We make spraying equipment for specialist growers and sell it through farm dealers. They ask for an electric crop-spraying helicopter drone for small, steep or wet plots that tractors can't enter.

1. Carry 15 litres of spray, and fly ten minutes on one charge while emptying it. Draw no more than 3.3 kW from the battery in a fully loaded hover.
2. Use the battery our dealers already stock: 44.4 V, 14 Ah, 280 x 76 x 87 mm, 4 kg.
3. Weigh at most 18 kg with battery and no liquid.
4. Fold by hand to fit a load space of 2.1 x 0.5 x 0.75 m.
5. Spread the spray outlets over at least 1.4 m. The pressurised side must hold 5 bar and mustn't drip when shut off.
6. Refilling and battery changes happen at the field edge, without tools.
7. Stand fully loaded on a 20 degree side slope, and take landings on rough headlands.
8. Live with rain, dust, farm chemicals and transport in a vehicle.
9. If the motor or the low-voltage supply fails, the pilot must still be able to land under control. One button on the machine must shut off every drive.
10. The pilot needs a picture ahead and straight down, lights for dusk, and a steady height over the crop.
11. Dealers must be able to exchange damaged parts with hand tools and a small press.
12. We plan 200 machines a year. This is a premium tool: reliability comes before price, but tooling must make sense at that number.

We have a machine shop with lathes, mills and grinding, sheet and tube work, and assembly. Nearby suppliers offer casting, forging, moulding of plastics and rubber, forming, printing, gear cutting, heat treatment, coating and electronics.

---

**What has to be lifted**

I budget 11 kg for the machine and 4 kg for the battery. With 15 kg of liquid that makes 30 kg, so the rotor lifts about 300 N. Power decides the rotor. At 2.166 m diameter the disc is 3.68 m², and ideal hover power is 294^1.5 / √(2 x 1.225 x 3.68) = 1.68 kW. A real rotor reaches perhaps 60% of ideal, so I count on 2.8 kW at the mast, which is 22 N m at 1,200 rpm.

A 1.8 m rotor would need about 3.4 kW at the mast alone, over the limit before any losses. A 2.6 m rotor pushes the tail back by 0.22 m, which makes the folded machine 2.12 m long over the tail disc, too long for the 2.1 m load space. I take two bought carbon blades of 990 mm, in matched pairs, on bolts 93 mm from the centre: 2,166 mm across.

**Where 15 litres can sit**

One tank under the belly, 300 mm long and 235 mm wide, would be 213 mm deep. My belly plate is 185 mm up, so the legs would have to grow a lot. Two 7.5 litre tanks beside the frame keep the machine low. Their centre is 12 mm behind the mast, so draining them moves the centre of mass by only about 6 mm if the dry machine balances on the mast. Both feed one strainer, through which their levels can even out while the pump runs.

Each tank drops into a cradle, where a self-closing valve connects it and a sprung latch holds it. To change one, the user parks the rotor fore and aft, presses the button and lifts. At 400 a year I have the tanks rotationally moulded in HDPE and the filler necks welded on; a blow mould would want greater numbers. The cradles are moulded in glass-filled nylon, shaped so that a mould in two halves needs no slides.

**Drive**

The motor is a 450 rpm/V outrunner, good for 2.1 N m lasting. It needs 13.5:1. One gear pair with a 14-tooth, module 2 pinion would need a wheel 378 mm across, so I use two stages: a 20:60 toothed belt, then 14:63 gears. The motor runs at 16,200 rpm, against about 20,000 unloaded. At the mast it gives 2.1 x 13.5, less about 8%, or 26 N m lasting and 52 N m at the peak. Hover needs 22 at the budgeted 30 kg, and the tail rotor takes the equivalent of about 2 more. At the 31.4 kg that the check below comes to, they need 23.3 and 2.3, or 25.6 of the lasting 26. Under 2% on estimated losses proves nothing, so the larger rotor below must ease the motor, and its heat be measured.

The main gear is hobbed from acetal, which is light and runs without grease. Its teeth carry 26 / 0.063 = 413 N over a 24 mm face, about 20 MPa in bending, and twice that at the peak. That is a real load for acetal over many hours, so gear life has to be calculated for warm teeth, and is a test item.

A one-way clutch sits between the large pulley and the countershaft. The tail belt leaves the countershaft on the rotor's side of that clutch, so the tail keeps turning in an unpowered descent.

Two 7075 side plates, 2.5 mm thick and 80 mm apart inside, carry everything. Carbon would be lighter, but the mass limit leaves room for metal, and I want reamed holes for the dowels that line up the mast's three bearings. The mast is nickel-plated steel tube, 15 mm outside and 8 mm inside. Gear and head are each held by a 5 mm shoulder bolt. At 52 N m each shear plane sees 52 / 0.015 = 3.5 kN, or 177 MPa.

**Head**

Each blade pulls 0.45 kg x 0.59 m x 125.7² = 4.2 kN. A hardened steel spindle carries this from blade to blade, so the aluminium hub doesn't see it. A needle thrust bearing in each grip takes the pull while the blade changes pitch. The 6 mm blade bolt, in double shear, sees 74 MPa.

At 20 degrees of pitch, spin tries to flatten a blade with about 0.45 x 0.018² x 125.7² x sin 20 x cos 20 = 0.74 N m, or 22 N on its 34 mm arm. Each of the three swashplate servos gives 122 N at its 18 mm horn at the peak and 42 N lasting, so even both blades on one servo stay well inside the peak.

**Tail**

Hover torque asks for 23.3 / 1.308 = 18 N of side thrust. I estimate 45 N as the most the tail can make, still to be tested. A shaft to the tail would need bevel gears at both ends; a belt with a quarter twist inside the boom needs none. The boom is a 25 x 1 tube bonded into a 30 x 3 root tube. Where the thin tube, skimmed to 24.8 mm for the bond, leaves the thick one, 45 N x 618 mm / 390 mm³ gives 71 MPa. The stiff root keeps the belt off the wall in hover; at 45 N the boom bows about 6.6 mm off the belt's line, with about 5 mm of room, so the belt touches. A stiffer boom or a belt guide must be designed before release, then tested. Sliding it in its two clamps sets the belt's tension.

The tail servo pulls 1.2 / 0.009 = 133 N through a pushrod under the boom. When it pushes, a free span of 410 mm from the servo to the fairing's collar would bow at about 117 N, so a stalled servo could bend the rod. A guide on the root tube halves that span. The longest one left is 327 mm, which holds 184 N; on the longer boom that the larger rotor below needs, no span may exceed it either. A forked crank pushes the pitch slider above and below the shaft, so that it can't cock.

**Spray**

Six fan nozzles at 0.25 L/min and 3 bar give 1.5 L/min, so a full load takes ten minutes. The outer two are 1.65 m apart, 76% of the rotor's span. The tanks leave a 0.61 m gap between the two inner ones, so evenness of cover needs a field test. Each nozzle has an anti-drip valve.

The arms are stainless steel tube, 18 x 1, which carries the liquid itself. In anodised aluminium each tube would weigh 97 g, against about 280 g, but copper sprays would attack any scratch in the anodising. At 5 bar the tube wall sees only 4 MPa.

**Electrics and build**

A loaded hover takes about 75 A at the 3.3 kW allowed, and 90 A at the 4.0 kW that I estimate below; the 6 mm silicone leads must carry the latter. A small board makes 8 V for the controls and 12 V for pump and lamps. An 800 mAh backup pack holds up the 8 V side; at the full 10.8 A it lasts over four minutes. Leads run in clips along the side plates, clear of gear and belt. Liquid runs in 8 mm push-in tube.

Assembly starts with gears, clutch and belts stacked between the two bearing decks. That stack is screwed to the left side plate, then come the motor, servos, shelves and floor, then the right plate. Legs, mast, head, tail and spray gear follow. In service the hood comes off after two thumb screws, and the battery slides out forwards past a gate with two more.

**Check against the brief**

The model below doesn't have the larger rotor, with its blades, gearing and boom, a cure for the touching tail belt, or the missing plugs yet. These and the stop button must be settled before its release.

- 15 litres: met, but only with both tanks filled to about their necks.
- 3.3 kW in full hover: missed on paper. At the budgeted 30 kg, rotor 2.8 kW plus tail 0.27 kW, over 92% for the drive and about 90% for motor and controller, is 3.7 kW, and pump and electronics add about 0.1 kW. Metal plates and steel arms make it 31.4 kg, so lift takes 1.87 x (31.4 / 30)^1.5 = 2.00 kW and the whole draw is about 4.0 kW. It falls below 3.3 kW once about six litres have gone. The rotor must grow to about 2.55 m, with its tips a tenth slower: lift then takes 1.87 x 2.166 / 2.55 = 1.59 kW and blade drag 0.93 x 2.55 / 2.166 x 0.9³ = 0.80 kW, which brings the draw at 30 kg to about 3.3 kW and the folded length to 2.09 m. That leaves nothing for added mass or for an error in the 60%, so the 1.4 kg that plates and steel arms add, and the 0.2 kg that longer blades and boom may add, must be saved elsewhere, and the draw measured on a test stand once blades, gearing and boom are worked out.
- Ten minutes: not shown as drawn. About a third of the power is blade drag, which stays the same at constant speed; the rest falls with the mass to the power of 1.5. While the tanks empty, the draw averages about 3.1 kW, or 520 of 622 Wh. That is 84%, where about 80% is usual for a lithium polymer pack. The larger rotor at 30 kg would average about 2.6 kW, or 430 Wh. To be flown.
- Stock battery: met; it has 2 mm of room on each side, and 1.2 mm at its pull strap.
- 18 kg: 15 kg budgeted. Metal plates add about 1 kg and the stainless arms 0.4 kg, which makes 16.4 kg; 0.19 m more of boom and of each blade may add 0.2 kg, still inside, but only on estimates. The parts' masses have to be added up, and the machine weighed.
- Folded size: met as drawn, about 1.90 x 0.45 x 0.64 m over the tail disc, with the blades at hover pitch or flatter. At full pitch a folded blade would stand too high. The larger rotor leaves only about 10 mm of the 2.1 m, which has to be checked on the new boom.
- Outlets over 1.4 m: met, 1.65 m. Holding 5 bar and not dripping: to be tested.
- Field changes without tools: met, with one latch button for each tank, and four thumb screws and a plug for the battery.
- Slope: met for tipping. With 370 mm between skids and the mass about 340 mm up, it tips at 28 degrees. To stay put it also needs a friction of tan 20 = 0.36; the rubber sleeves' grip on wet grass is to be tested. With plain vents the upper tank would drain through the strainer into the lower one and out of its cap, so both caps have vent valves that let air in but no liquid out; levels then even out only while the pump runs. Rough landings: to be tested.
- Weather, chemicals and transport: to be tested. Aluminium arms would be the weak spot, so they and their end pieces are stainless steel, about 0.4 kg more.
- Landing after a failure: clutch and backup pack provide for it; to be flown.
- One stop button: met only with the rotor at rest; its two poles open main switch and backup pack together. It sits under the rotor, so while that turns the pilot must stop the motor from the transmitter. This stays open: either the button moves to where a hand reaches it clear of both rotors, or the buyer agrees to the transmitter, which I still have to ask. If its signal is lost, the flight controller is set to land the machine and stop the motor by itself; this and false trips have to be tested.
- View and lights: the view is met with a camera that tilts 90 degrees down. Three 2 W lamps point ahead; whether they are enough at dusk is to be tried. Steady height: a radar measures it; to be flown.
- Dealer repair: met for the mechanics, though boom and root tube, each arm with its knuckle, and the hood's two halves are exchanged as bonded units. Missed for the power board, whose leads need a soldering iron. They must get plugs; how these, their sockets and the leads' bends fit into the 15 mm above the board has to be worked out. The leads between motor, speed controller and main switch, and those of the stop button, pump, pump controller and lamps, have no plugs there in the model either, and need them too.
- Cost: not costed. Whether the moulds pay at 200 machines a year has to be settled with suppliers' quotes.

The spindle's fatigue life in bending, as the blades cone upward, also has to be calculated with the blades' stiffness, and proved on a rig.

design.py (build123d, millimetres) builds the pieces and their assembly, and ends with product, the parts list, where each made piece names the folder of its shop programs. Its other words: bodies: what moves as one, the first standing still; joins: how the copies of a body hold; joints: a tree, each at 0 in the pose drawn; stops: copies that meet at the end of a range; loops: pins that close a linkage; couples: gears, screws, belts and cables; springs: their two ends; cables: drawn only; order: each copy with the way it comes from, and how far; show: about six seconds of the product at work; limbs: a latch, tab or flap that bends as part of its piece; carries: the load of its use; yearly: how many are made in a year; spec: the ratings, loads, sizes and flows of such a product; drives: what moves each axis; tools: tool points with their payload; balances: it walks, flies, swims or balances; tolerances: datums, sizes and fits that matter, by piece. Part 1 of 6:

FILE: design.py
"""Electric crop-spraying helicopter with two saddle tanks and six nozzles. x runs aft, y to the right, the mast stands over the origin."""

import functools
import math
from bisect import bisect

from build123d import *


# Screws and plain stock
TAP_DRILL = {3: 2.5, 4: 3.3, 5: 4.2, 6: 5}
PITCH = {3: 0.5, 4: 0.7, 5: 0.8, 6: 1}
CLEAR = {3: 3.4, 4: 4.5, 5: 5.5, 6: 6.6}
PILOT = 2.3  # for 2.9 thread-forming screws
EDGE_THREAD = 8.5  # depth of the M3 threads that take the side plates
SNUG = 3.2  # for M3 bolts that work in shear
LEAD_IN = 0.4
SHOULDER = {4: (3, 7, 1.5), 5: (4, 8, 2), 6: (5, 9.5, 2.4)}  # shoulder screws after ISO 7379: thread, its length, and its neck
WASHER = {3: (3.2, 7, 0.5), 4: (4.3, 9, 0.8), 6: (6.4, 12, 1.6)}  # ISO 7089
DOWEL, DOWEL_POSITION, REAMED = (3, 8), 0.06, 0.02  # REAMED: the play in a hole for a dowel or a shoulder screw
PLATED = 0.04  # a shaft's play before its nickel, which takes half of it

# Bearings: bore, outside, width
MAST_BEARING, SHAFT_BEARING, GRIP_BEARING, END_BEARING = (15, 28, 7), (10, 22, 6), (10, 22, 6), (8, 22, 7)
GRIP_THRUST = (8, 21, 5.75)  # needles to ISO 3031, since each blade pulls with 4.2 kN
SWASH_BEARING, SWASH_BALL, CLUTCH = (30, 42, 7), (15, 26, 9), (15, 35, 11)
TAIL_BEARING, TAIL_GRIP_BEARING, TAIL_THRUST, SLIDER_BEARING, SLIDER_FLANGE = (6, 13, 5), (6, 12, 4), (6, 12, 4.5), (8, 12, 3.5), (13.6, 0.8)

# Frame
INSIDE, PLATE = 40, 2.5  # half the room between the side plates, and their thickness
OUTSIDE = INSIDE + PLATE
BELLY_Z, FLOOR_Z, FRONT_SHELF_Z, REAR_SHELF_Z = 185, 232.5, 366, 429
TAB = 16
FLOOR_TABS, BELLY_TABS, SHELF_TABS = (-290, -228, -110, -20, 70, 135), (-110, 12, 120), (-32, 32)
FRONT_SHELF_X, REAR_SHELF_X, SHELF_LENGTH = -182, 182, 104
LOWER_DECK_Z, UPPER_DECK_Z, TOP_BLOCK_Z, DECK = 336, 407, 458, 9  # the faces that the bearings enter
DECK_SCREWS, DECK_DOWELS, TOP_BLOCK_SCREWS, TOP_BLOCK_DOWELS = (-6, 30, 82), (12, 64), (-0.5, 9.5), (-7.5, 16.5)
SPACERS, SPACER_D, BUFFER = [(42.5, 280), (219, 352), (-150, 330.5)], 8, (18, 7.5, 60)  # the first and last press the battery through foam buffers
BATTERY_X, BATTERY, BATTERY_Z, BATTERY_STRIPS = -245, (280, 76, 87), FLOOR_Z + PLATE + 1, (-235, -155, -65, 25)
GATE_X, GATE_Z, PULL_STRAP = -250, 242, (-272, -185, 298, 20)  # PULL_STRAP: its bight, its ends, its lower edge and its width

# Drive: 20:60 by belt, then 14:63 by gears; the tail belt runs 30:17 off the countershaft
MODULE, PINION_TEETH, PINION_SHIFT, GEAR_TEETH, BACKLASH = 2, 14, 0.2, 63, 0.35  # the backlash lets the acetal wheel grow when it is hot
COUNTER_X = MODULE * ((PINION_TEETH + GEAR_TEETH) / 2 + PINION_SHIFT)
GEAR_Z, GEAR_FACE, GEAR_WEB, GEAR_CIRCLE, GEAR_NECK = 348, 24, 6, 40, 28
BELT_PITCH, BELT_TEETH, BELT_WIDTH, BELT_LAND, BELT_TOOTH, BELT_Z = 5, 112, 15, 0.57, 1.49, 383.5  # HTD 5M
MOTOR_TEETH, PULLEY_TEETH, PULLEY_FACE = 20, 60, 17
GROOVE, GROOVE_DEPTH, GROOVE_FLANK, GROOVE_TIP = 1.6, 2.16, 6, 0.48  # HTD 5M: radius of its floor, depth, angle of its flanks, radius at its mouth
BELT_CENTRES = 177.13
MOTOR_X, MOTOR_Z, MOTOR_D, MOTOR_CIRCLE, MOTOR_MOUNT = COUNTER_X - BELT_CENTRES, 408, 58, 30, 8
MOTOR_SCREWS = (-18, 18)
TAIL_BELT_PITCH, FRONT_TEETH, REAR_TEETH, TAIL_BELT_WIDTH, TAIL_BELT_LAND, TAIL_BELT_BACK = 3, 30, 17, 9, 0.38, 1.3  # HTD 3M
IDLER, IDLER_X, STRAND_Y = (16, 11), 27, 4  # two idlers behind the front pulley lead the strands into the middle of the boom
IDLER_Y = STRAND_Y + TAIL_BELT_BACK + IDLER[0] / 2 + 0.02
MAST_D, MAST_FOOT, MAST_TOP, GEAR_BOLT_Z, HUB_BOLT_Z, MAST_BOLT = 15, 328, 545, 342, 535, (5, 25)

# Rotor head
HUB_Z, AZIMUTH, COLLECTIVE = 556, 1.5, 4.5
BLADE_BOLT, BLADE, CHORD, NOSE, BLADE_ROOT, ROOT_WIDTH, BLADE_PIN = 93, 990, 72, 21, 16, 36, (6, 30)
HUB_HALF, HUB_BODY, HUB_SIDE, HUB_FOOT, DAMPER, DAMPER_SQUEEZE = 23, 12.8, 15, 519, (18, 9), 0.4
GRIP_X, GRIP_D, GRIP_END, GRIP_SLOT, GRIP_FLAT, GRIP_THRUST_X, SHIM = 24.5, 32, 106, 71, 14.8, 49, 0.5
SPINDLE_STEP, SPINDLE_END, SPINDLE_TIP = 47.5, GRIP_THRUST_X + GRIP_THRUST[2] + SHIM + END_BEARING[2], 73.5
SPINDLE_BLEND = 5  # the radius that leads each journal into the spindle's middle
ARM_SCREWS, ARM_REACH, ARM_FOOT = (35, 44), 34, 6
SWASH_Z, FIXED_Z, FIXED_R, TURNING_R = 492, 480, 36, 27.5
FIXED_RIM, RACE_SCREW_R, BEARING_SCREW_R, SNAP_RING = 26.5, 15.5, 23.5, (29, 33.6, 1.5)  # SNAP_RING: SW30, as it sits
FOLLOWER_Z, FOLLOWER_X, LEVER = 525, -8, 5  # LEVER: width of every eye on a pivot screw
BALL_D, BALL_NECK, EYE_REACH = 7.5, 4.5, 16  # ball link for M3

# Servos: standard 40 x 20 case with 48 x 10 holes and a 25-tooth spline
SERVO_CASE, SERVO_AXIS, SERVO_HOLES, SERVO_EAR, SERVO_UP, SERVO_DOWN = (40, 20), 10, (48, 10), 2.5, 10, 27
HORN, TAIL_HORN, HORN_FACE, SERVO_Z, MOUNT = 18, 9, 16.5, 432, 6
SERVO_LEAD, LEAD_WAY = (3, 4.4, -24), (16.2, 4.6)  # length, width and height of the lead's sleeve; reach and width of the notch that lets it through a mount
SERVO_MID = SERVO_AXIS - SERVO_CASE[0] / 2
SERVO_SCREWS = [(SERVO_MID + i * SERVO_HOLES[0] / 2, j * SERVO_HOLES[1] / 2) for i in (-1, 1) for j in (-1, 1)]
FRONT_SERVO_X, FRONT_SERVO_Y = -FIXED_R / 2 - BALL_NECK - HORN_FACE, FIXED_R * math.sin(math.radians(60)) - HORN
REAR_SERVO_X = FIXED_R + BALL_NECK + HORN_FACE
FRONT_MOUNT_SCREWS, REAR_MOUNT_SCREWS, GUIDE_SCREWS, GUIDE = (400, 452), (420.5, 450), [(-9.5, 449.5), (9.5, 449.5)], 2.5
GUIDE_X, GUIDE_SLOT, GUIDE_TOP, SHOE_FLANGE = REAR_SERVO_X + MOUNT + GUIDE / 2, 7, 504, 4.5

# Tail
BOOM_Z, BOOM_D, BOOM_WALL, BOOM_END = 400, 25, 1, 1280
BOOM_ROOT_D, BOOM_ROOT_BORE, BOOM_FRONT, BOOM_STEP, BOOM_LAP = 30, 24, 132, 690, 75  # the boom is bonded into a heavier root tube, against a shoulder
BOND_LINE = 0.1  # room for the epoxy all round the lap
BOOM_CLAMPS, BOOM_CLAMP_SCREWS, BOOM_CLAMP, BOOM_EAR, BOOM_PINCH, SLIT = (148, 224), [(-5, -10), (5, -10)], 18, 7, 21.5, 3.2
TAIL_X, TAIL_Y, TAIL_AZIMUTH, TAIL_PITCH = 1308, 48, 22, 8
TAIL_BLADE_BOLT, TAIL_BLADE, TAIL_CHORD, TAIL_ROOT, TAIL_PIN = 42, 115, 36, 6, (4, 16)
TAIL_GRIP_X, TAIL_GRIP_D, TAIL_GRIP_SLOT, TAIL_GRIP_END, TAIL_FLAT, TAIL_THRUST_X, TAIL_LUG = 7.5, 18, 32, 47.5, 8.3, 16, 13
TAIL_STUB_END = TAIL_THRUST_X + TAIL_THRUST[2] + SHIM + TAIL_GRIP_BEARING[2]
TAIL_FLOAT = 0.1  # each tail grip's end float when its screw is tight on the stub's end
CASE_FRONT, CASE_HALF, CHEEK, CASE_BOLTS, CASE_EAR, FIN_SCREWS = -62, 16, (8, 12), (-55, -41), 7, [(-46, -12), (-46, 12)]
SLIDER_Y, YOKE_Y, CRANK_ARM, CRANK_TIE, CRANK_POST = 23, 31, 24, 10, 4.5
CRANK_ARC = 0.4  # the lower socket reaches this far past the shaft, so that its arc lies on both sides of it
FORK_HALF = CASE_HALF + WASHER[3][2] + 0.05  # half the room between the crank and its upper arm
CRANK_Z = BOOM_Z - FORK_HALF - LEVER
CRANK_FLOAT = 0.3  # the upper arm is this much thinner on each face, so that the lower arm alone locates the fork
PUSHROD_Z, PUSHROD_D, PUSHROD_BORE, TAIL_SERVO_X = CRANK_Z - BALL_NECK, 5, 2.6, 190
TAIL_SERVO_Z, TAIL_SERVO_Y = PUSHROD_Z - TAIL_HORN, BALL_NECK + HORN_FACE
TAIL_MOUNT_SCREWS = [(SERVO_MID + i * 28.5, j * 10.5) for i in (-1, 1) for j in (-1, 1)]
ROD_GUIDES, ROOT_GUIDE_X, COLLAR_X, COLLAR_Z = (697, 957), 395, 600, 381

# Landing gear
TUBE, TUBE_WALL, BRACE_D, SLEEVE, SLEEVE_BORE = 14, 1, 12, (26, 50), 13
HOOPS, HOOP_Z, HOOP_BEND, TRACK, SPLAY = (-165, 177), 222, 35, 185, 25.5
SKID_Z, SKID_END, SKID_KNEE, SKID_NOSE, SKID_RISE, SKID_BEND = SLEEVE[0] / 2, 250, -302, 55, 27, 45
LEG = Vector(0, -math.sin(math.radians(SPLAY)), math.cos(math.radians(SPLAY)))  # up the right leg
LEG_FOOT, BRACE_Z, TEE_D, TEE_HALF, TEE_SCREW, BRACE_GAP, BRACE_SCREW = 9, 99, 20, 13, 26, 24, 30
BRACE_Y = TRACK + (BRACE_Z - SKID_Z) * LEG.Y / LEG.Z
HOOP_SCREWS, HOOP_CAP_Y, HOOP_CAP_X = [(-14, 5), (14, 5)], 20, 12

# Spray gear
SPRAY_X, CROSS_X, CROSS_Z, CROSS_D, CROSS_HALF, CROSS_SCREWS = 12, 50, 203, 16, 186, (62, 174)
CRADLE_HALF, CRADLE_OUT, CRADLE_FOOT = 64, 193, 184
TANK_IN, TANK_FLOOR, TANK_ROOF, TANK_HALF, TANK_CORNER, TANK_WALL, TANK_KNUCKLE = 84, 221, 456, 150, 8, 2.5, (219, 343)
NECK_Y, NECK_D, NECK_FOOT, NECK_TOP, NECK_BORE, CAP_D = 172, 84, 461, 481, 70, 100
SUMP, OUTLET_Y, OUTLET_D, RIBS = (21, 104, 170, 211), 143, 12, (-60, -30, 0, 30, 60)  # SUMP: half length, from, to, floor
HANDLE_X, HANDLE_Y, HANDLE_TOP, HANDLE_FOOT = 58, 104, 500, 4
FEET, FOOT, FUNNEL = [(x, y) for x in (-32, 32) for y in (98, 178)], (12, 6, 34), (16.6, 12.6, 4)  # a foot and its funnel in the cradle: top, bottom, height
STAY_Y, STAY_FOOT, STAY_PIN, KEEPER, PIN_WAY = 90.5, 6, (12, 36), (56, 20, 3), (200, 378, 7)  # PIN_WAY: from, to and half width of the tank's guide groove
LATCH_Z, LATCH_TRAVEL, LATCH_TAIL, LATCH_SPRING, LATCH_STOP, KEYHOLE = 201, 3, 122, 14, 168, 18
ARM_D, ARM_RISE, ARM_ROOT, ARM_LENGTH, NOZZLES = 18, 8.4, (170, 158), 672, (138, 392, 660)
ARM_PIVOT, KNUCKLE_Z, ROOT_JAW, ROOT_SCREWS = (16, 178), (147, 176), 5, [(x, y) for x in (-33, 33) for y in (122, 160)]
CATCH_Y, CATCH_Z, CATCH_HOOK, CATCH_END, CATCH_SWING = (128, 142), (176.5, 179), 2.2, -27, 6.5
HOOK_X, HOOK_ROOT, HOOK_SWING, FOLD_STOP = (-27, -17), 148, 4.5, (29.5, 36)  # the catch and the stop of the folded arm
PUMP_X, PUMP_SCREWS = -98, [(x, y) for x in (-25, 25) for y in (-14, 14)]
METER_X, METER_SCREWS, STRAINER_SCREWS, STRAINER_CAP = 72, (-24, 24), (-16, 16), 18

# Nose gear and electrics
LAMP_X, LAMP_Z, LAMPS, NOSE_SCREWS = -336, 220, (-52, 0, 52), [(-322, -26), (-322, 26)]
CAMERA_X, CAMERA_Z, GIMBAL_SCREWS = -324, 184, (-26, 26)
POD_X, POD_HALF, POD_FOOT, POD_LEAD, POD_SCREWS = -262, 31, 142, 221, [(x, y) for x in (-25, 25) for y in (-25, 25)]
POWER_X, POWER_Z, POWER_CASE, POWER_FLOOR, POWER_SCREWS, POWER_SCREW_Z = -210, 330, (80, 24), 2.5, (-34, 34), 5
POWER_BOARD, BOARD, BOARD_Z, WIRE_PITCH, BOARD_SCREWS = (70, 54), 1.6, 7, 4.8, [(x, y) for x in (-30, 30) for y in (-22, 22)]
LID_SCREWS = [(x, y) for x in POWER_SCREWS for y in (-34, 34)]
POWER_PADS = [(-26, 3.9), (-26, -3.9), (26, 7), (26, 0), (26, -7)]  # the pack's plus and minus; the leads to the flight controller, the lamps and the pump
GOVERNOR_SCREWS = [(x, y) for x in (-36, 36) for y in (-20, 20)]
PANEL_X, PANEL_Z, PANEL_BOARD, PANEL_SCREWS, STAND_SCREWS = -150, 478, (36, 26), (-13.5, 13.5), [(-8, 453), (8, 453)]
BUTTON_X, BUTTON_Z, BUTTON_D, BUTTON_LEAD_Y = -250, 204, 8, -9
LEAD_NOTCH, LEAD_SEAL, GASKET, GASKET_SQUEEZE, POWER_LEAD_D = (24, 8), 3, 1, 0.2, (2.4, 2.4, 3.5, 2.5, 3.5)

# Canopy: x, half width, keel, spine, height of the widest line, fullness above and below it
CANOPY = [(-436, 3, 309, 315, 312, 2, 2), (-428, 12, 300, 327, 312, 2, 2), (-400, 29, 282, 360, 313, 2, 2.2), (-350, 50, 261, 406, 318, 2, 2.7),
          (-300, 64, 246, 439, 326, 2.1, 3.5), (-250, 73, 239, 463, 336, 2.2, 4), (-200, 77, 237, 481, 346, 2.3, 4), (-130, 78, 237, 498, 360, 2.5, 3.7),
          (-60, 78, 238, 508, 372, 2.7, 3.3), (0, 78, 242, 510, 380, 2.8, 3), (60, 77, 250, 506, 384, 2.8, 3), (150, 72, 272, 487, 386, 2.8, 3),
          (250, 60, 303, 460, 386, 2.8, 3), (350, 44, 328, 437, 386, 2.7, 2.8), (440, 33, 342, 425, 386, 2.6, 2.6), (540, 25, 353, 421, 388, 2.6, 2.6),
          (640, 20, 361, 420, 390, 2.6, 2.6)]
CANOPY_WALL, CANOPY_BOND, CANOPY_DRAFT, CANOPY_SEAM, CANOPY_END, GROMMET_HOLE = 1.2, 0.08, 5, 15, 625, 7  # CANOPY_BOND: half the line of glue between the halves
HOOD_STATIONS = [-436, -433, -428, -420, -410, -395, -375, *range(-350, 0, 25), -5, CANOPY_SEAM]
FAIRING_STATIONS = [CANOPY_SEAM + 0.5, *range(50, CANOPY_END + 1, 25)]
SKIRT = [(-276, 225), (-266, 250), (-207, 250), (-203, 274), (-183, 305), (-139, 342), (-100, 354), (125, 354), (246, 300), (246, 225)]
MAST_NOTCH = [(-70, 520), (-46, 495), (64, 495), (92, 520)]
PANEL_NOTCH, WINDOW = [(-180, 505), (-174, 482), (-126, 493), (-122, 515)], (72, 0.4)
INTAKE = [(-448, 252), (-417, 294.5), (-334, 258.5), (-340, 225)]
LONG_POSTS = [(POWER_X + POWER_SCREWS[1], POWER_Z + POWER_SCREW_Z), *[(x, UPPER_DECK_Z + DECK / 2) for x in DECK_SCREWS[:2]]]
SHORT_POST, POST_LENGTHS, GROMMET = SPACERS[1], (32, 18), 4.4

X, Y, Z = Vector(1, 0, 0), Vector(0, 1, 0), Vector(0, 0, 1)
ON_FLOOR = (Align.CENTER, Align.CENTER, Align.MIN)
CUT = Mode.SUBTRACT


# Features

def aim(at, way, across=None):
    """A place at a point, with its z along way."""
    return Location(Plane(origin=Vector(at), z_dir=Vector(way), x_dir=across))


def block(x0, x1, y0, y1, z0, z1, mode=Mode.ADD):
    with Locations(((x0 + x1) / 2, (y0 + y1) / 2, (z0 + z1) / 2)):
        Box(abs(x1 - x0), abs(y1 - y0), abs(z1 - z0), mode=mode)


def boss(at, way, d, length, mode=Mode.ADD):
    with Locations(aim(at, way)):
        Cylinder(d / 2, length, align=ON_FLOOR, mode=mode)


def bore(at, way, d, depth):
    boss(at, way, d, depth, CUT)


def tapped(at, way, d, depth):
    """A blind thread, drilled three pitches deeper."""
    bore(at, way, d, depth)
    bore(at, way, TAP_DRILL[d], depth + 3 * PITCH[d])


def seat(at, way, d, depth):
    """A bore for a bearing or shaft, with its lead-in."""
    bore(at, way, d, depth)
    with Locations(aim(at, way)):
        Cone(d / 2 + LEAD_IN, d / 2, LEAD_IN, align=ON_FLOOR, mode=CUT)


def outline(points, r=0.0):
    """A polygon with rounded corners; a third number gives a corner its own radius."""
    with BuildSketch() as shape:
        Polygon(*[p[:2] for p in points], align=None)
        for p in points:
            if radius := p[2] if len(p) > 2 else r:
                fillet(shape.vertices().sort_by_distance((*p[:2], 0))[0], radius)
    face = shape.sketch.face()
    return face if face.normal_at().Z > 0 else -face


def both_sides(half):
    """An outline that is the same on both sides of the x axis."""
    return [*half, *[(p[0], -p[1], *p[2:]) for p in half[::-1] if p[1]]]


def stepped(start, *steps, inside=False):
    """The (radius, z) line of a row of (diameter, end) steps, with a lead-in at both ends and on each outer shoulder."""
    line, way = [], 1 if inside else -1
    ends = [start, *[s[1] for s in steps]]
    for k, (d, end) in enumerate(steps):
        proud = [not 0 <= n < len(steps) or not inside and d - steps[n][0] > 2.5 * LEAD_IN for n in (k - 1, k + 1)]
        line += [(d / 2 + way * LEAD_IN, ends[k]), (d / 2, ends[k] + LEAD_IN)] if proud[0] else [(d / 2, ends[k])]
        line += [(d / 2, end - LEAD_IN), (d / 2 + way * LEAD_IN, end)] if proud[1] else [(d / 2, end)]
    return line


def turned(outer, inner=None, about=Axis.Z, mode=Mode.ADD):
    """Revolves an outer line, less an inner one."""
    line = [*outer, *(inner or [(0, outer[0][1]), (0, outer[-1][1])])[::-1]]
    points = [(r, 0, z) if about == Axis.Z else (z, r, 0) for r, z in line]
    revolve(Face(Wire.make_polygon(points)), about, mode=mode)


def edge_threads(places, half=INSIDE):
    """M3 threads from both sides, for the screws through the side plates."""
    for x, z in places:
        for side in (1, -1):
            tapped((x, side * half, z), -side * Y, 3, EDGE_THREAD)


def edge_dowels(places):
    """Holes from both sides, into which the dowels are pressed."""
    for x, z in places:
        for side in (1, -1):
            seat((x, side * INSIDE, z), -side * Y, DOWEL[0] - 0.02, DOWEL[1] - 1)


def on_circle(r, count, first=0):
    return [tuple((X * r).rotate(Axis.Z, first + 360 * k / count))[:2] for k in range(count)]


def edge_pilots(places):
    for x, z in places:
        for side in (1, -1):
            bore((x, side * INSIDE, z), -side * Y, PILOT, 12)



SIDE_OUTLINE = [(-306, 226, 4), (-306, 241, 4), (-258, 241, 6), (-258, 352), (-232, 402), (-170, 462), (66, 462), (116, 436), (240, 436, 5), (240, 345), (200, 262), (200, 212, 5),
                (160, 212, 4), (150, 181, 5), (-138, 181, 5), (-146, 212, 4), (-190, 212, 5), (-204, 226)]
SIDE_WINDOWS = [[(-58, 337), (-58, 378), (-30, 396), (116, 396), (116, 364), (60, 337)],
                [(-130, 254), (-130, 310), (-64, 310), (-40, 254)], [(-24, 254), (-48, 310), (24, 310), (24, 254)],
                [(56, 254), (56, 310), (108, 310), (84, 254)], [(102, 254), (132, 326), (204, 326), (172, 254)],
                [(-126, 415), (-126, 448), (-58, 448), (-58, 415)], [(-30, 422), (-30, 443), (46, 443), (46, 422)],
                [(-214, 398), (-176, 436), (-142, 436), (-142, 398)], [(-124, 342), (-124, 384), (-72, 384), (-72, 342)],
                [(SPRAY_X - 28, 193), (SPRAY_X - 28, 222), (SPRAY_X + 28, 222), (SPRAY_X + 28, 193)]]
SIDE_TABS = [*[(x, FLOOR_Z) for x in FLOOR_TABS], *[(x, BELLY_Z) for x in BELLY_TABS],
             *[(mid + x, z) for mid, z in ((FRONT_SHELF_X, FRONT_SHELF_Z), (REAR_SHELF_X, REAR_SHELF_Z)) for x in SHELF_TABS]]
MOTOR_SLOTS = [(MOTOR_X + x, MOTOR_Z - MOTOR_MOUNT / 2) for x in MOTOR_SCREWS]
DECK_LEVELS = (LOWER_DECK_Z - DECK / 2, UPPER_DECK_Z + DECK / 2)
SIDE_HOLES = {  # the M3 screws of each part that stands between the plates
    "drive": [(x, z) for x in DECK_SCREWS for z in DECK_LEVELS], "top block": [(x, TOP_BLOCK_Z - DECK / 2) for x in TOP_BLOCK_SCREWS],
    "front servos": [(FRONT_SERVO_X - MOUNT / 2, z) for z in FRONT_MOUNT_SCREWS], "rear servo": [(REAR_SERVO_X + MOUNT / 2, z) for z in REAR_MOUNT_SCREWS],
    "power unit": [(POWER_X + x, POWER_Z + POWER_SCREW_Z) for x in POWER_SCREWS], "spacers": SPACERS, "clamps": [(c + x, BOOM_Z + z) for c in BOOM_CLAMPS for x, z in BOOM_CLAMP_SCREWS]}
METAL_HOLES = [hole for holes in SIDE_HOLES.values() for hole in holes]
STAY_HOLES = [(x, DECK_LEVELS[0]) for x in DECK_SCREWS[:2]]
DOWEL_HOLES = [*[(x, z) for z in DECK_LEVELS for x in DECK_DOWELS], *[(x, TOP_BLOCK_Z - DECK / 2) for x in TOP_BLOCK_DOWELS]]
DOWEL_FITS = [DOWEL[0] + REAMED, 3.1] * 3  # the first dowel of each pair places its block; the second only levels it, and has room for their distance to stray
NYLON_HOLES = [*[(PANEL_X + x, z) for x, z in STAND_SCREWS], *[(h + x, HOOP_Z + z) for h in HOOPS for x, z in HOOP_SCREWS]]
TAIL_MOUNT_HOLES = [(TAIL_SERVO_X + x, TAIL_SERVO_Z + z) for x, z in TAIL_MOUNT_SCREWS]
NOSE_HOLES = [*NOSE_SCREWS, *[(POD_X + x, y) for x, y in POD_SCREWS]]


def make_side_plate():
    """Dowels in its reamed holes hold the mast's three bearings in line."""
    with BuildPart() as plate:
        with BuildSketch():
            add(outline(SIDE_OUTLINE, 10))
            for window in SIDE_WINDOWS:
                add(outline(window, 6), mode=CUT)
            with Locations(*[(x, HOOP_Z - 10) for x in HOOPS]):
                SlotCenterToCenter(20, TUBE + 1, rotation=90, mode=CUT)
            with Locations((TAIL_SERVO_X + SERVO_MID, TAIL_SERVO_Z)):
                RectangleRounded(SERVO_CASE[0] + 4, SERVO_CASE[1] + 2, 3, mode=CUT)
            with Locations((TAIL_SERVO_X, TAIL_SERVO_Z)):
                SlotOverall(2 * LEAD_WAY[0], LEAD_WAY[1] + 1, mode=CUT)
            with Locations(*[(x, z + PLATE / 2) for x, z in SIDE_TABS]):
                SlotOverall(TAB + 2, PLATE + 0.15, mode=CUT)
            with Locations(*MOTOR_SLOTS):  # the belt is tightened here
                SlotOverall(8, CLEAR[3], mode=CUT)
            with Locations(*[(SPRAY_X + x, CROSS_Z) for x in (-CROSS_X, CROSS_X)]):
                Circle(CROSS_D / 2 + 0.1, mode=CUT)
            with Locations(*[(x, BOOM_Z + BOOM_PINCH) for x in BOOM_CLAMPS]):
                Circle(4.5, mode=CUT)
            for place, d in zip(DOWEL_HOLES, DOWEL_FITS):
                with Locations(place):
                    Circle(d / 2, mode=CUT)
            with Locations(*METAL_HOLES, *NYLON_HOLES, *TAIL_MOUNT_HOLES, (GATE_X, GATE_Z)):
                Circle(CLEAR[3] / 2, mode=CUT)
        extrude(amount=PLATE)
    return plate.part


def tabbed(half, tabs, holes, windows=(), sunk=False, port=None):
    """A plate between the side plates, with tabs that stand in their slots."""
    with BuildPart() as plate:
        with BuildSketch():
            add(outline(both_sides(half), 4))
            with Locations(*[(x, 0) for x in tabs]):
                RectangleRounded(TAB, 2 * OUTSIDE, 0.5)
            with Locations(*[(x + i * (TAB / 2 + 1.6), j * (INSIDE - 0.1)) for x in tabs for i in (1, -1) for j in (1, -1)]):
                Circle(1.6, mode=CUT)  # reliefs at the tabs' roots
            for x, y, length, width in windows:
                with Locations((x, y)):
                    RectangleRounded(length, width, 5, mode=CUT)
            if port:
                with Locations(port[:2]):
                    Circle(port[2] / 2, mode=CUT)
            with Locations(*holes):
                Circle(CLEAR[3] / 2, mode=CUT)
        extrude(amount=PLATE)
        if sunk:
            with Locations(*[(x, y, PLATE) for x, y in holes]):
                CounterSinkHole(CLEAR[3] / 2, 3.4, counter_sink_angle=90)
    return plate.part


def make_floor_plate():
    edge = INSIDE - 0.1
    return tabbed([(-334, 34), (-308, edge, 20), (198, edge)], FLOOR_TABS, NOSE_HOLES,
                  [(-190, 0, 50, 44), (-110, 0, 70, 56), (-20, 0, 70, 56), (100, 0, 90, 56)], sunk=True)  # the pump comes out through the middle windows


def make_belly_plate():
    return tabbed([(-134, INSIDE - 0.1), (151, INSIDE - 0.1)], BELLY_TABS, [*[(PUMP_X + x, y) for x, y in PUMP_SCREWS], *[(METER_X + x, 0) for x in METER_SCREWS],
                                                                            *[(SPRAY_X, y) for y in STRAINER_SCREWS]], [(-38, 0, 30, 56), (131, 4, 30, 36), (70, 0, 20, 56)],
                  port=(SPRAY_X, 0, STRAINER_CAP + 1.5))  # the strainer's mesh unscrews through it


def make_shelf():
    return tabbed([(-SHELF_LENGTH / 2, INSIDE - 0.1), (SHELF_LENGTH / 2, INSIDE - 0.1)], SHELF_TABS, GOVERNOR_SCREWS)


def bearing_pocket(x, shaft, outside, width):
    """A seat whose shoulder bears on the outer ring only, and a lip that keeps the spray out."""
    seat((x, 0, 0), Z, outside, width)
    bore((x, 0, 0), Z, outside - 4, width + 0.6)
    bore((x, 0, 0), Z, shaft + 1.5, DECK)


def make_bearing_deck():
    """Carries mast and countershaft at their centre distance; the bearings enter the face at z = 0"""
    with BuildPart() as deck:
        extrude(outline(both_sides([(-18.5, 10), (-10, 21), (-10, INSIDE, 1), (90, INSIDE, 1), (90, 28), (COUNTER_X + IDLER_X + 7, 20)]), 6), DECK)
        with BuildSketch():
            with Locations((39, 0)):
                RectangleRounded(38, 54, 6)
        extrude(amount=DECK, mode=CUT)
        bearing_pocket(0, *MAST_BEARING)
        bearing_pocket(COUNTER_X, *SHAFT_BEARING)
        for side in (1, -1):
            bore((COUNTER_X + IDLER_X, side * IDLER_Y, 0), Z, 5, DECK)  # M5, for the idlers under the upper deck
        edge_threads([(x, DECK / 2) for x in DECK_SCREWS])
        edge_dowels([(x, DECK / 2) for x in DECK_DOWELS])
    return deck.part


def make_top_block():
    with BuildPart() as top:
        extrude(outline(both_sides([(-18, 10), (-11, 22), (-11, INSIDE, 1), (20, INSIDE, 1)]), 6), DECK)
        bearing_pocket(0, *MAST_BEARING)
        edge_threads([(x, DECK / 2) for x in TOP_BLOCK_SCREWS])
        edge_dowels([(x, DECK / 2) for x in TOP_BLOCK_DOWELS])
    return top.part


MOTOR_HOLES = on_circle(MOTOR_CIRCLE / 2, 4, 45)


def make_motor_mount():
    with BuildPart() as mount:
        with BuildSketch():
            RectangleRounded(48, 2 * INSIDE, 1)
            Circle(7, mode=CUT)
            with Locations(*MOTOR_HOLES):  # four M4 on a 30 circle
                Circle(CLEAR[4] / 2, mode=CUT)
            with Locations((0, 27), (0, -27)):
                RectangleRounded(24, 14, 4, mode=CUT)
        extrude(amount=MOTOR_MOUNT)
        edge_threads([(x, MOTOR_MOUNT / 2) for x in MOTOR_SCREWS])
    return mount.part


def servo_mount(low, high, servos, screws, threads=(), notch=0):
    """A bulkhead, x upward from the servos' axes; servos are (y, the way their short end points)."""
    with BuildPart() as mount:
        with BuildSketch():
            with Locations(((low + high) / 2 - SERVO_Z, 0)):
                RectangleRounded(high - low, 2 * INSIDE, 1)
            if notch:  # clears the guide's shoe
                with Locations((high - SERVO_Z, 0)):
                    RectangleRounded(6, notch, 1.6, mode=CUT)
            for y, turn in servos:
                with Locations(Pos(0, y) * Rot(0, 0, turn) * Pos(SERVO_MID, 0)):
                    RectangleRounded(SERVO_CASE[0] + 0.8, SERVO_CASE[1] + 0.8, 1.6, mode=CUT)
                with Locations(Pos(0, y) * Rot(0, 0, turn)):
                    RectangleRounded(2 * LEAD_WAY[0], LEAD_WAY[1], 1.6, mode=CUT)
                with Locations(*[Pos(0, y) * Rot(0, 0, turn) * Pos(*p) for p in SERVO_SCREWS], *[Pos(z - SERVO_Z, y) for y, z in threads]):
                    Circle(1.5, mode=CUT)  # M3
        extrude(amount=MOUNT)
        edge_threads([(z - SERVO_Z, MOUNT / 2) for z in screws])
    return mount.part


def make_front_servo_mount():
    return servo_mount(393, 457, [(FRONT_SERVO_Y, 0), (-FRONT_SERVO_Y, 0)], FRONT_MOUNT_SCREWS)


def make_rear_servo_mount():
    return servo_mount(417, 455, [(HORN, 90)], REAR_MOUNT_SCREWS, GUIDE_SCREWS, 2 * SHOE_FLANGE + 2)


KEYHOLE_Z = GUIDE_SCREWS[0][1]


def make_swash_guide():
    with BuildPart() as guide:
        with BuildSketch():
            add(outline(both_sides([(442.5, 13.5), (455, 13.5), (466, 8.5), (GUIDE_TOP + 4, 7.5)]), 3))
            with Locations(((GUIDE_TOP + KEYHOLE_Z) / 2, 0)):
                SlotOverall(GUIDE_TOP - KEYHOLE_Z, GUIDE_SLOT, mode=CUT)
            with Locations((KEYHOLE_Z, 0)):
                Circle(SHOE_FLANGE + 0.2, mode=CUT)  # the shoe goes in here
            with Locations(*[(z, y) for y, z in GUIDE_SCREWS]):
                Circle(CLEAR[3] / 2, mode=CUT)
        extrude(amount=GUIDE)
    return guide.part


SHOE_HALF = GUIDE / 2 + 1.3
GUIDE_SHOE = ([(r, side * z) for side in (-1, 1) for r, z in ((GUIDE_SLOT / 2 - 0.05, SHOE_HALF - 1.2), (SHOE_FLANGE, SHOE_HALF - 1.2), (SHOE_FLANGE, SHOE_HALF))[::side]],
              [(2.85, -SHOE_HALF), (2.1, -0.2), (2.1, 0.2), (2.85, SHOE_HALF)])


def make_guide_shoe():
    """Slides in the guide; its waisted bore lets the pin tilt"""
    with BuildPart() as shoe:
        turned(*GUIDE_SHOE)
    return shoe.part


SPACER = stepped(-INSIDE, (SPACER_D, INSIDE))


def make_frame_spacer():
    with BuildPart() as spacer:
        turned(SPACER)
        for side in (1, -1):
            tapped((0, 0, side * INSIDE), -side * Z, 3, EDGE_THREAD)
    return spacer.part


def make_battery_buffer():
    outside, inside, length = BUFFER
    with BuildPart() as buffer:
        Cylinder(outside / 2, length)
        Cylinder(inside / 2, length, mode=CUT)
    return buffer.part


def make_battery_gate():
    with BuildPart() as gate:
        block(-4.8, 4.8, -INSIDE + 0.1, INSIDE - 0.1, FLOOR_Z + PLATE - GATE_Z, 4)
        block(1, 4.8, -24, 24, 0, 30)
        fillet(gate.edges().filter_by(Axis.X).group_by(Axis.Z)[-1], 8)
        for side in (1, -1):
            bore((0, side * INSIDE, 0), -side * Y, 4, 8)  # for an M3 insert
    return gate.part


# Drive

def gear_outline(teeth, shift=0.0):
    """Involute teeth of 20 degrees, the first one on the x axis."""
    pitch = MODULE * teeth / 2
    base, root, tip = pitch * math.cos(math.radians(20)), pitch - (1.25 - shift) * MODULE, pitch + (1 + shift) * MODULE
    involute = lambda r: math.tan(a := math.acos(min(base / r, 1))) - a
    half = lambda r: ((math.pi + 4 * shift * math.tan(math.radians(20))) * MODULE - BACKLASH) / 4 / pitch + involute(pitch) - involute(r)
    low = max(base, root)
    edges = []
    for k in range(teeth):
        at = lambda r, side, turn=0: Vector(r, 0).rotate(Axis.Z, math.degrees((k + turn) * 2 * math.pi / teeth + side * half(r)))
        for side in (-1, 1):
            edges.append(Edge.make_three_point_arc(at(low, side), at((low + tip) / 2, side), at(tip, side)))
            if low > root:
                edges.append(Edge.make_line(at(root, side), at(low, side)))
        edges += [Edge.make_three_point_arc(at(tip, -1), at(tip, 0), at(tip, 1)), Edge.make_line(at(root, 1), at(root, -1, 1))]
    return Face(Wire(edges))


GEAR_SEAT = GEAR_Z + (GEAR_FACE - GEAR_WEB) / 2
GEAR_HUB = (stepped(LOWER_DECK_Z, (19, LOWER_DECK_Z + 1), (GEAR_NECK, GEAR_SEAT - 6), (52, GEAR_SEAT), (23.96, GEAR_SEAT + GEAR_WEB)),
            stepped(LOWER_DECK_Z, (MAST_D, GEAR_SEAT + GEAR_WEB), inside=True))
GEAR_HOLES = on_circle(GEAR_CIRCLE / 2, 6)
GEAR_RIM, GEAR_BORE, GEAR_RING = 104, 24, 1.5


def make_main_gear():
    with BuildPart() as gear:
        extrude(gear_outline(GEAR_TEETH), GEAR_FACE, dir=Z)
        for z, way in ((0, Z), (GEAR_FACE, -Z)):
            bore((0, 0, z), way, GEAR_RIM, (GEAR_FACE - GEAR_WEB) / 2)
        with BuildSketch():
            Circle(GEAR_BORE / 2)
            with Locations(*GEAR_HOLES):
                Circle(CLEAR[4] / 2)
            with PolarLocations(39, 9):
                Circle(9)
        extrude(amount=GEAR_FACE, mode=CUT)
    return gear.part


def make_gear_clamp_ring():
    """Spreads the screws' load on the acetal web"""
    with BuildPart() as ring:
        with BuildSketch():
            Circle(GEAR_CIRCLE / 2 + 6)
            Circle(GEAR_BORE / 2 + 1, mode=CUT)
            with Locations(*GEAR_HOLES):
                Circle(CLEAR[4] / 2, mode=CUT)
        extrude(amount=GEAR_RING)
    return ring.part


def make_gear_hub():
    with BuildPart() as hub:
        turned(*GEAR_HUB)
        for x, y in GEAR_HOLES:
            bore((x, y, GEAR_SEAT), -Z, 4, 6)  # M4
        for side in (1, -1):
            block(-9, 9, side * HUB_BODY, side * GEAR_NECK, LOWER_DECK_Z, GEAR_SEAT - 8, CUT)
        bore((0, -GEAR_NECK / 2, GEAR_BOLT_Z), Y, MAST_BOLT[0] + REAMED, GEAR_NECK)
    return hub.part


MAST = (stepped(MAST_FOOT, (MAST_D - PLATED, TOP_BLOCK_Z + 0.2), (18, TOP_BLOCK_Z + 5), (MAST_D - PLATED, MAST_TOP)), [(4, MAST_FOOT), (4, MAST_TOP)])


def make_mast():
    with BuildPart() as mast:
        turned(*MAST)
        bore((0, -10, GEAR_BOLT_Z), Y, MAST_BOLT[0] + REAMED, 20)
        bore((-10, 0, HUB_BOLT_Z), X, MAST_BOLT[0] + REAMED, 20)
    return mast.part


MAST_SLEEVE = (stepped(GEAR_SEAT + GEAR_WEB, (18, UPPER_DECK_Z - 0.1)), [(7.6, GEAR_SEAT + GEAR_WEB), (7.6, UPPER_DECK_Z - 0.1)])


def make_mast_sleeve():
    """Takes the rotor's lift from the gear hub up into the middle bearing"""
    with BuildPart() as sleeve:
        turned(*MAST_SLEEVE)
    return sleeve.part


PINION_Z, CLUTCH_Z, TAIL_PULLEY = (GEAR_Z - 1, GEAR_Z + GEAR_FACE + 1), BELT_Z - CLUTCH[2] / 2, 14
JOURNAL, FLAT = SHAFT_BEARING[0] + 0.005, 0.5


def pinion_shaft_line(stock=0.0, blank=None):
    return stepped(LOWER_DECK_Z - 7, (JOURNAL + stock, LOWER_DECK_Z), (13.5, PINION_Z[0]), (blank or MODULE * (PINION_TEETH + 2 * PINION_SHIFT - 2.5), PINION_Z[1]), (19, CLUTCH_Z),
                   (CLUTCH[0] + 0.02 + stock, CLUTCH_Z + CLUTCH[2] + 1), (13.5, BOOM_Z - TAIL_PULLEY / 2 - 0.1), (JOURNAL + stock, UPPER_DECK_Z + 7))


def make_pinion_shaft():
    with BuildPart() as shaft:
        turned(pinion_shaft_line())
        extrude(Pos(0, 0, PINION_Z[0]) * gear_outline(PINION_TEETH, PINION_SHIFT), PINION_Z[1] - PINION_Z[0], dir=Z)
        block(SHAFT_BEARING[0] / 2 - FLAT, 6, -4, 4, BOOM_Z - 3.5, BOOM_Z + 3.5, CUT)
    return shaft.part


def tip_radius(teeth, pitch=BELT_PITCH, land=BELT_LAND):
    return teeth * pitch / 2 / math.pi - land


def pulley_outline(teeth):
    """HTD 5M grooves, the first one on the x axis: a round floor, flared flanks, and a rounded mouth."""
    tip = tip_radius(teeth)
    along, across = (way.rotate(Axis.Z, GROOVE_FLANK) for way in (X, Y))
    foot = X * (tip - GROOVE_DEPTH + GROOVE) + across * GROOVE
    beside = foot + across * GROOVE_TIP
    centre = beside + along * (math.sqrt((tip - GROOVE_TIP) ** 2 - beside.dot(across) ** 2) - beside.dot(along))
    mouth = [centre + way.normalized() * GROOVE_TIP for way in (-across, centre.normalized() - across, centre)]
    edges = []
    for k in range(teeth):
        at = lambda p, side=1, turn=0: Vector(p.X, side * p.Y).rotate(Axis.Z, (k + turn) * 360 / teeth)
        for side in (-1, 1):
            edges += [Edge.make_line(at(foot, side), at(mouth[0], side)), Edge.make_three_point_arc(*[at(p, side) for p in mouth])]
        edges += [Edge.make_three_point_arc(at(foot, -1), at(X * (tip - GROOVE_DEPTH)), at(foot)), Edge.make_three_point_arc(at(mouth[2]), at(X * tip, 1, 0.5), at(mouth[2], -1, 1))]
    return Face(Wire(edges))


PULLEY_HUB, PULLEY_RIM, PULLEY_WEB = 43, 84, 4
PULLEY_BORE = stepped(-PULLEY_FACE / 2, (CLUTCH[1] - 0.05, CLUTCH[2] / 2), (30, PULLEY_FACE / 2), inside=True)


def make_drive_pulley():
    """HTD 5M; the one-way clutch is pressed in from below, and still grips at 70 C"""
    with BuildPart() as pulley:
        extrude(pulley_outline(PULLEY_TEETH), PULLEY_FACE / 2, both=True)
        turned(PULLEY_BORE, mode=CUT)
        with BuildSketch(Plane.XY.offset(PULLEY_WEB / 2), Plane.XY.offset(-PULLEY_FACE / 2)):
            Circle(PULLEY_RIM / 2)
            Circle(PULLEY_HUB / 2, mode=CUT)
        extrude(amount=(PULLEY_FACE - PULLEY_WEB) / 2, mode=CUT)
        with BuildSketch():
            with PolarLocations((PULLEY_RIM + PULLEY_HUB) / 4, 8):
                Circle(8)
        extrude(amount=PULLEY_FACE, both=True, mode=CUT)
    return pulley.part


# Swashplate and rotor head. Head pieces have x along the blade and their origin in the hub's centre

BEARING_TOP = FIXED_Z + 4 - SWASH_Z
RING_GROOVE = BEARING_TOP - SWASH_BEARING[2] - SNAP_RING[2] - 0.1
TURNING_RING = (stepped(RING_GROOVE - 1.2, (SWASH_BEARING[0] - 0.02, BEARING_TOP), (33, -SWASH_BALL[2] / 2), (48, SWASH_BALL[2] / 2)),
                stepped(RING_GROOVE - 1.2, (24, -SWASH_BALL[2] / 2), (SWASH_BALL[1], SWASH_BALL[2] / 2), inside=True))
RACE_SCREWS, BEARING_SCREWS = on_circle(RACE_SCREW_R, 4, 45), on_circle(BEARING_SCREW_R, 3, 60)


def make_turning_ring():
    """Four screw heads hold the ball's race on its lip, and a snap ring holds the bearing"""
    with BuildPart() as ring:
        turned(*TURNING_RING)
        with BuildSketch(Plane.XY.offset(RING_GROOVE)):
            Circle(SWASH_BEARING[0] / 2 + 1)
            Circle(SNAP_RING[0] / 2, mode=CUT)
        extrude(amount=SNAP_RING[2] + 0.1, mode=CUT)
        for way in (X, Y, -X, -Y):
            bore(way * 30, -way, 40, 30 - TURNING_R + BALL_NECK)
            tapped(way * (TURNING_R - BALL_NECK), -way, 3, 6)
        for x, y in RACE_SCREWS:
            tapped((x, y, SWASH_BALL[2] / 2), -Z, 3, 6)
    return ring.part


SWASH_WAYS = [X.rotate(Axis.Z, a) for a in (0, 120, 240)]


def make_fixed_ring():
    """Three screw heads hold the bearing on its lip"""
    with BuildPart() as ring:
        with BuildSketch(Plane.XY.offset(-4.5)):
            Circle(FIXED_RIM)
            with PolarLocations(FIXED_R - BALL_NECK - 6, 3):
                Rectangle(12, 8)
            fillet([v for v in vertices() if abs(Vector(v.X, v.Y).length - FIXED_RIM) < 0.01 and abs(v.Y) > 1], 3.5)
        extrude(amount=8.5)
        seat((0, 0, 4), -Z, SWASH_BEARING[1], SWASH_BEARING[2])
        bore((0, 0, 4), -Z, SWASH_BEARING[1] - 3, 9)
        for way in SWASH_WAYS:
            tapped(way * (FIXED_R - BALL_NECK), -way, 3, 6)
        for x, y in BEARING_SCREWS:
            bore((x, y, 4), -Z, 3, 9)  # M3
    return ring.part


GUIDE_PIN = stepped(-14, (3, 0), (6, 4), (4, 31))


def make_guide_pin():
    """Holds the rear link ball, and runs in the guide's slot"""
    with BuildPart() as pin:
        turned(GUIDE_PIN)
        for side in (1, -1):
            block(side * 2.5, side * 4, -4, 4, 0, 4, CUT)
    return pin.part


def make_rotor_hub():
    foot = HUB_FOOT - HUB_Z
    with BuildPart() as hub:
        with BuildSketch(Plane.YZ):
            add(outline([(-HUB_SIDE, 0, 0), (-HUB_SIDE, foot), (HUB_SIDE, foot), (HUB_SIDE, 0, 0)], 2))
            Circle(HUB_SIDE)
        extrude(amount=HUB_BODY, both=True)
        boss((-HUB_HALF, 0, 0), X, 2 * HUB_SIDE - 3, 2 * HUB_HALF)
        bore((-HUB_HALF, 0, 0), X, 12, 2 * HUB_HALF)
        seat((0, 0, foot), Z, MAST_D, MAST_TOP - HUB_FOOT + 1)
        bore((-HUB_BODY, 0, HUB_BOLT_Z - HUB_Z), X, MAST_BOLT[0] + REAMED, 2 * HUB_BODY)
        for side in (1, -1):
            seat((side * HUB_HALF, 0, 0), -side * X, *DAMPER)
            tapped((side * FOLLOWER_X, side * HUB_SIDE, FOLLOWER_Z - HUB_Z), -side * Y, 3, 6)
    return hub.part


SPINDLE = stepped(-SPINDLE_TIP, (6, 0.1 - SPINDLE_END), (END_BEARING[0] - PLATED, -SPINDLE_STEP), (GRIP_BEARING[0] - PLATED, SPINDLE_STEP), (END_BEARING[0] - PLATED, SPINDLE_END - 0.1), (6, SPINDLE_TIP))
CENTRE_HOLE = (2, 3)


def make_spindle():
    """A full-height lock nut of class 10 on each M6 end takes its blade's pull"""
    with BuildPart() as spindle:
        turned(SPINDLE)
        with Locations((0, 0, SPINDLE_STEP), (0, 0, -SPINDLE_STEP)):
            Torus((END_BEARING[0] - PLATED) / 2 + SPINDLE_BLEND, SPINDLE_BLEND, mode=CUT)
        for side in (1, -1):
            bore((0, 0, side * SPINDLE_TIP), -side * Z, *CENTRE_HOLE)
    return spindle.part


def make_damper():
    with BuildPart() as damper:
        Cylinder((DAMPER[0] + DAMPER_SQUEEZE) / 2, DAMPER[1], align=ON_FLOOR)
        bore((0, 0, 0), Z, GRIP_BEARING[0] - DAMPER_SQUEEZE, DAMPER[1])
    return damper.part


GRIP = ([(13, GRIP_X), (GRIP_D / 2, GRIP_X + 6), (GRIP_D / 2, GRIP_END - 3), (13, GRIP_END)],
        stepped(GRIP_X, (GRIP_BEARING[1], GRIP_X + GRIP_BEARING[2]), (GRIP_BEARING[1] - 4, GRIP_X + GRIP_BEARING[2] + 0.6), (11.5, GRIP_THRUST_X - 1), (9, GRIP_THRUST_X),
                (END_BEARING[1], SPINDLE_END + 1), (END_BEARING[1] + 0.4, GRIP_END), inside=True))


def make_blade_grip():
    with BuildPart() as grip:
        turned(*GRIP, about=Axis.X)
        block(GRIP_SLOT, GRIP_END, -20, 20, -BLADE_ROOT / 2 - 0.03, BLADE_ROOT / 2 + 0.03, CUT)
        block(GRIP_X, ARM_SCREWS[1] + 7, -20, 1 - GRIP_D / 2, -10, 10, CUT)
        for side in (1, -1):
            block(BLADE_BOLT - 12, GRIP_END, -20, 20, side * GRIP_FLAT, side * 20, CUT)
        bore((BLADE_BOLT, 0, -20), Z, BLADE_PIN[0] + REAMED, 40)
        for x in ARM_SCREWS:
            bore((x, -GRIP_D / 2, 0), Y, 3, GRIP_D / 2)  # M3
    return grip.part


def make_pitch_arm():
    flat = 1 - GRIP_D / 2
    with BuildPart() as arm:
        extrude(Pos(0, 0, -4) * outline([(ARM_SCREWS[1] + 5, flat), (26, flat, 2), (15, -28, 6), (BALL_NECK, -30), (BALL_NECK, -38), (17, -38, 5), (31, flat - ARM_FOOT, 3.2),
                                          (ARM_SCREWS[1] + 5, flat - ARM_FOOT)], 1), 8)
        tapped((BALL_NECK, -ARM_REACH, 0), X, 3, 6)
        for x in ARM_SCREWS:
            bore((x, flat, 0), -Y, CLEAR[3], ARM_FOOT)
    return arm.part


def make_follower_arm():
    """Swings on the hub's side; its origin is on the mast's axis."""
    eye = LEVER / 2 + 0.05
    with BuildPart() as arm:
        extrude(Pos(0, 0, -4) * outline([(FOLLOWER_X - 4, HUB_SIDE + 0.05, 0), (17.5, HUB_SIDE + 0.05, 3.2), (22, eye), (TURNING_R + 4, eye, 0), (TURNING_R + 4, eye + 6, 0), (25, eye + 6, 3.2),
                                          (20.5, HUB_SIDE + 0.05 + LEVER, 4), (FOLLOWER_X - 4, HUB_SIDE + 0.05 + LEVER, 0)], 1), 8)
        with BuildSketch(Plane.XZ):
            with Locations(((FOLLOWER_X + TURNING_R) / 2, 0)):
                SlotCenterToCenter(TURNING_R - FOLLOWER_X, 8)
        extrude(amount=30, both=True, mode=Mode.INTERSECT)
        bore((FOLLOWER_X, 0, 0), Y, 4.03, 30)
        bore((TURNING_R, 0, 0), Y, 3, 30)  # M3
    return arm.part


KNUCKLE = FOLLOWER_Z - SWASH_Z - EYE_REACH


def make_follower_knuckle():
    with BuildPart() as knuckle:
        with BuildSketch():
            add(outline([(0, 4, 0), (-KNUCKLE, 3), (-KNUCKLE, -3), (0, -4, 0)], 0.5))
            Circle(4)
            Circle(4.03 / 2, mode=CUT)
        extrude(amount=LEVER / 2, both=True)
        tapped((-KNUCKLE, 0, 0), X, 3, 9)
    return knuckle.part


def thickness(u):
    """Half the thickness of a four-digit aerofoil at u of its chord, as a share of the whole thickness."""
    return 5 * (0.2969 * math.sqrt(u) - 0.126 * u - 0.3516 * u ** 2 + 0.2843 * u ** 3 - 0.1036 * u ** 4)


BLADE_THICK, BLADE_HEEL, BLADE_BLEND = 9, 0.6, (28, 130)


def blade_section(x, root=False):
    """Belly, nose, back and trailing land of the main blade; the nose points to -y."""
    if root:
        corners = [Vector(x, i * ROOT_WIDTH / 2, j * BLADE_ROOT / 2) for i, j in ((1, -1), (-1, -1), (-1, 1), (1, 1))]
        return [Edge.make_line(a, b) for a, b in zip(corners, corners[1:] + corners[:1])]
    steps = [(1 - math.cos(math.pi * k / 14)) / 2 for k in range(1, 15)]
    back = [Vector(x, u * CHORD - NOSE, thickness(u) * BLADE_THICK + BLADE_HEEL * u / 2) for u in steps]
    belly = [Vector(p.X, p.Y, -p.Z) for p in back[::-1]]
    return [Edge.make_spline(belly), Edge.make_three_point_arc(belly[-1], (x, -NOSE, 0), back[0]), Edge.make_spline(back), Edge.make_line(back[-1], belly[0])]

def make_main_blade():
    """A moulded carbon blade, bought in matched pairs. Origin in the bolt hole."""
    with BuildPart() as blade:
        add(Solid.make_loft([Wire(blade_section(BLADE_BLEND[0], True)), Wire(blade_section(BLADE_BLEND[1])), Wire(blade_section(BLADE))], ruled=True))
        with BuildSketch():
            Circle(ROOT_WIDTH / 2)
            Rectangle(BLADE_BLEND[0], ROOT_WIDTH, align=(Align.MIN, Align.CENTER))
        extrude(amount=BLADE_ROOT / 2, both=True)
        extrude(outline([(BLADE + 5, -NOSE - 2), (BLADE - 16, -NOSE - 2), (BLADE, -NOSE + 6, 14), (BLADE, NOSE, 60), (BLADE - 10, CHORD - NOSE + 2), (BLADE + 5, CHORD - NOSE + 2)]),
                BLADE_ROOT, both=True, mode=CUT)
        bore((0, 0, -BLADE_ROOT), Z, BLADE_PIN[0] + 0.05, 2 * BLADE_ROOT)
    return blade.part


# Tail. The rotor's pieces have x along the blade and z along its thrust

BOOM_LENGTH, ROOT_LENGTH = BOOM_END - BOOM_STEP + BOOM_LAP, BOOM_STEP - BOOM_FRONT
BOOM_LAP_D = BOOM_D - 2 * BOND_LINE


def make_boom_root():
    with BuildPart() as root:
        boss((0, 0, 0), X, BOOM_ROOT_D, ROOT_LENGTH)
        seat((0, 0, 0), X, BOOM_ROOT_BORE, ROOT_LENGTH)
        bore((ROOT_LENGTH, 0, 0), -X, BOOM_D - 0.5, BOOM_LAP + 0.5)
        seat((ROOT_LENGTH, 0, 0), -X, BOOM_D + REAMED, BOOM_LAP)
    return root.part


def make_boom():
    with BuildPart() as boom:
        boss((0, 0, 0), X, BOOM_LAP_D, BOOM_LAP)
        boss((BOOM_LAP, 0, 0), X, BOOM_D, BOOM_LENGTH - BOOM_LAP)
        bore((0, 0, 0), X, BOOM_D - 2 * BOOM_WALL, BOOM_LENGTH)
    return boom.part
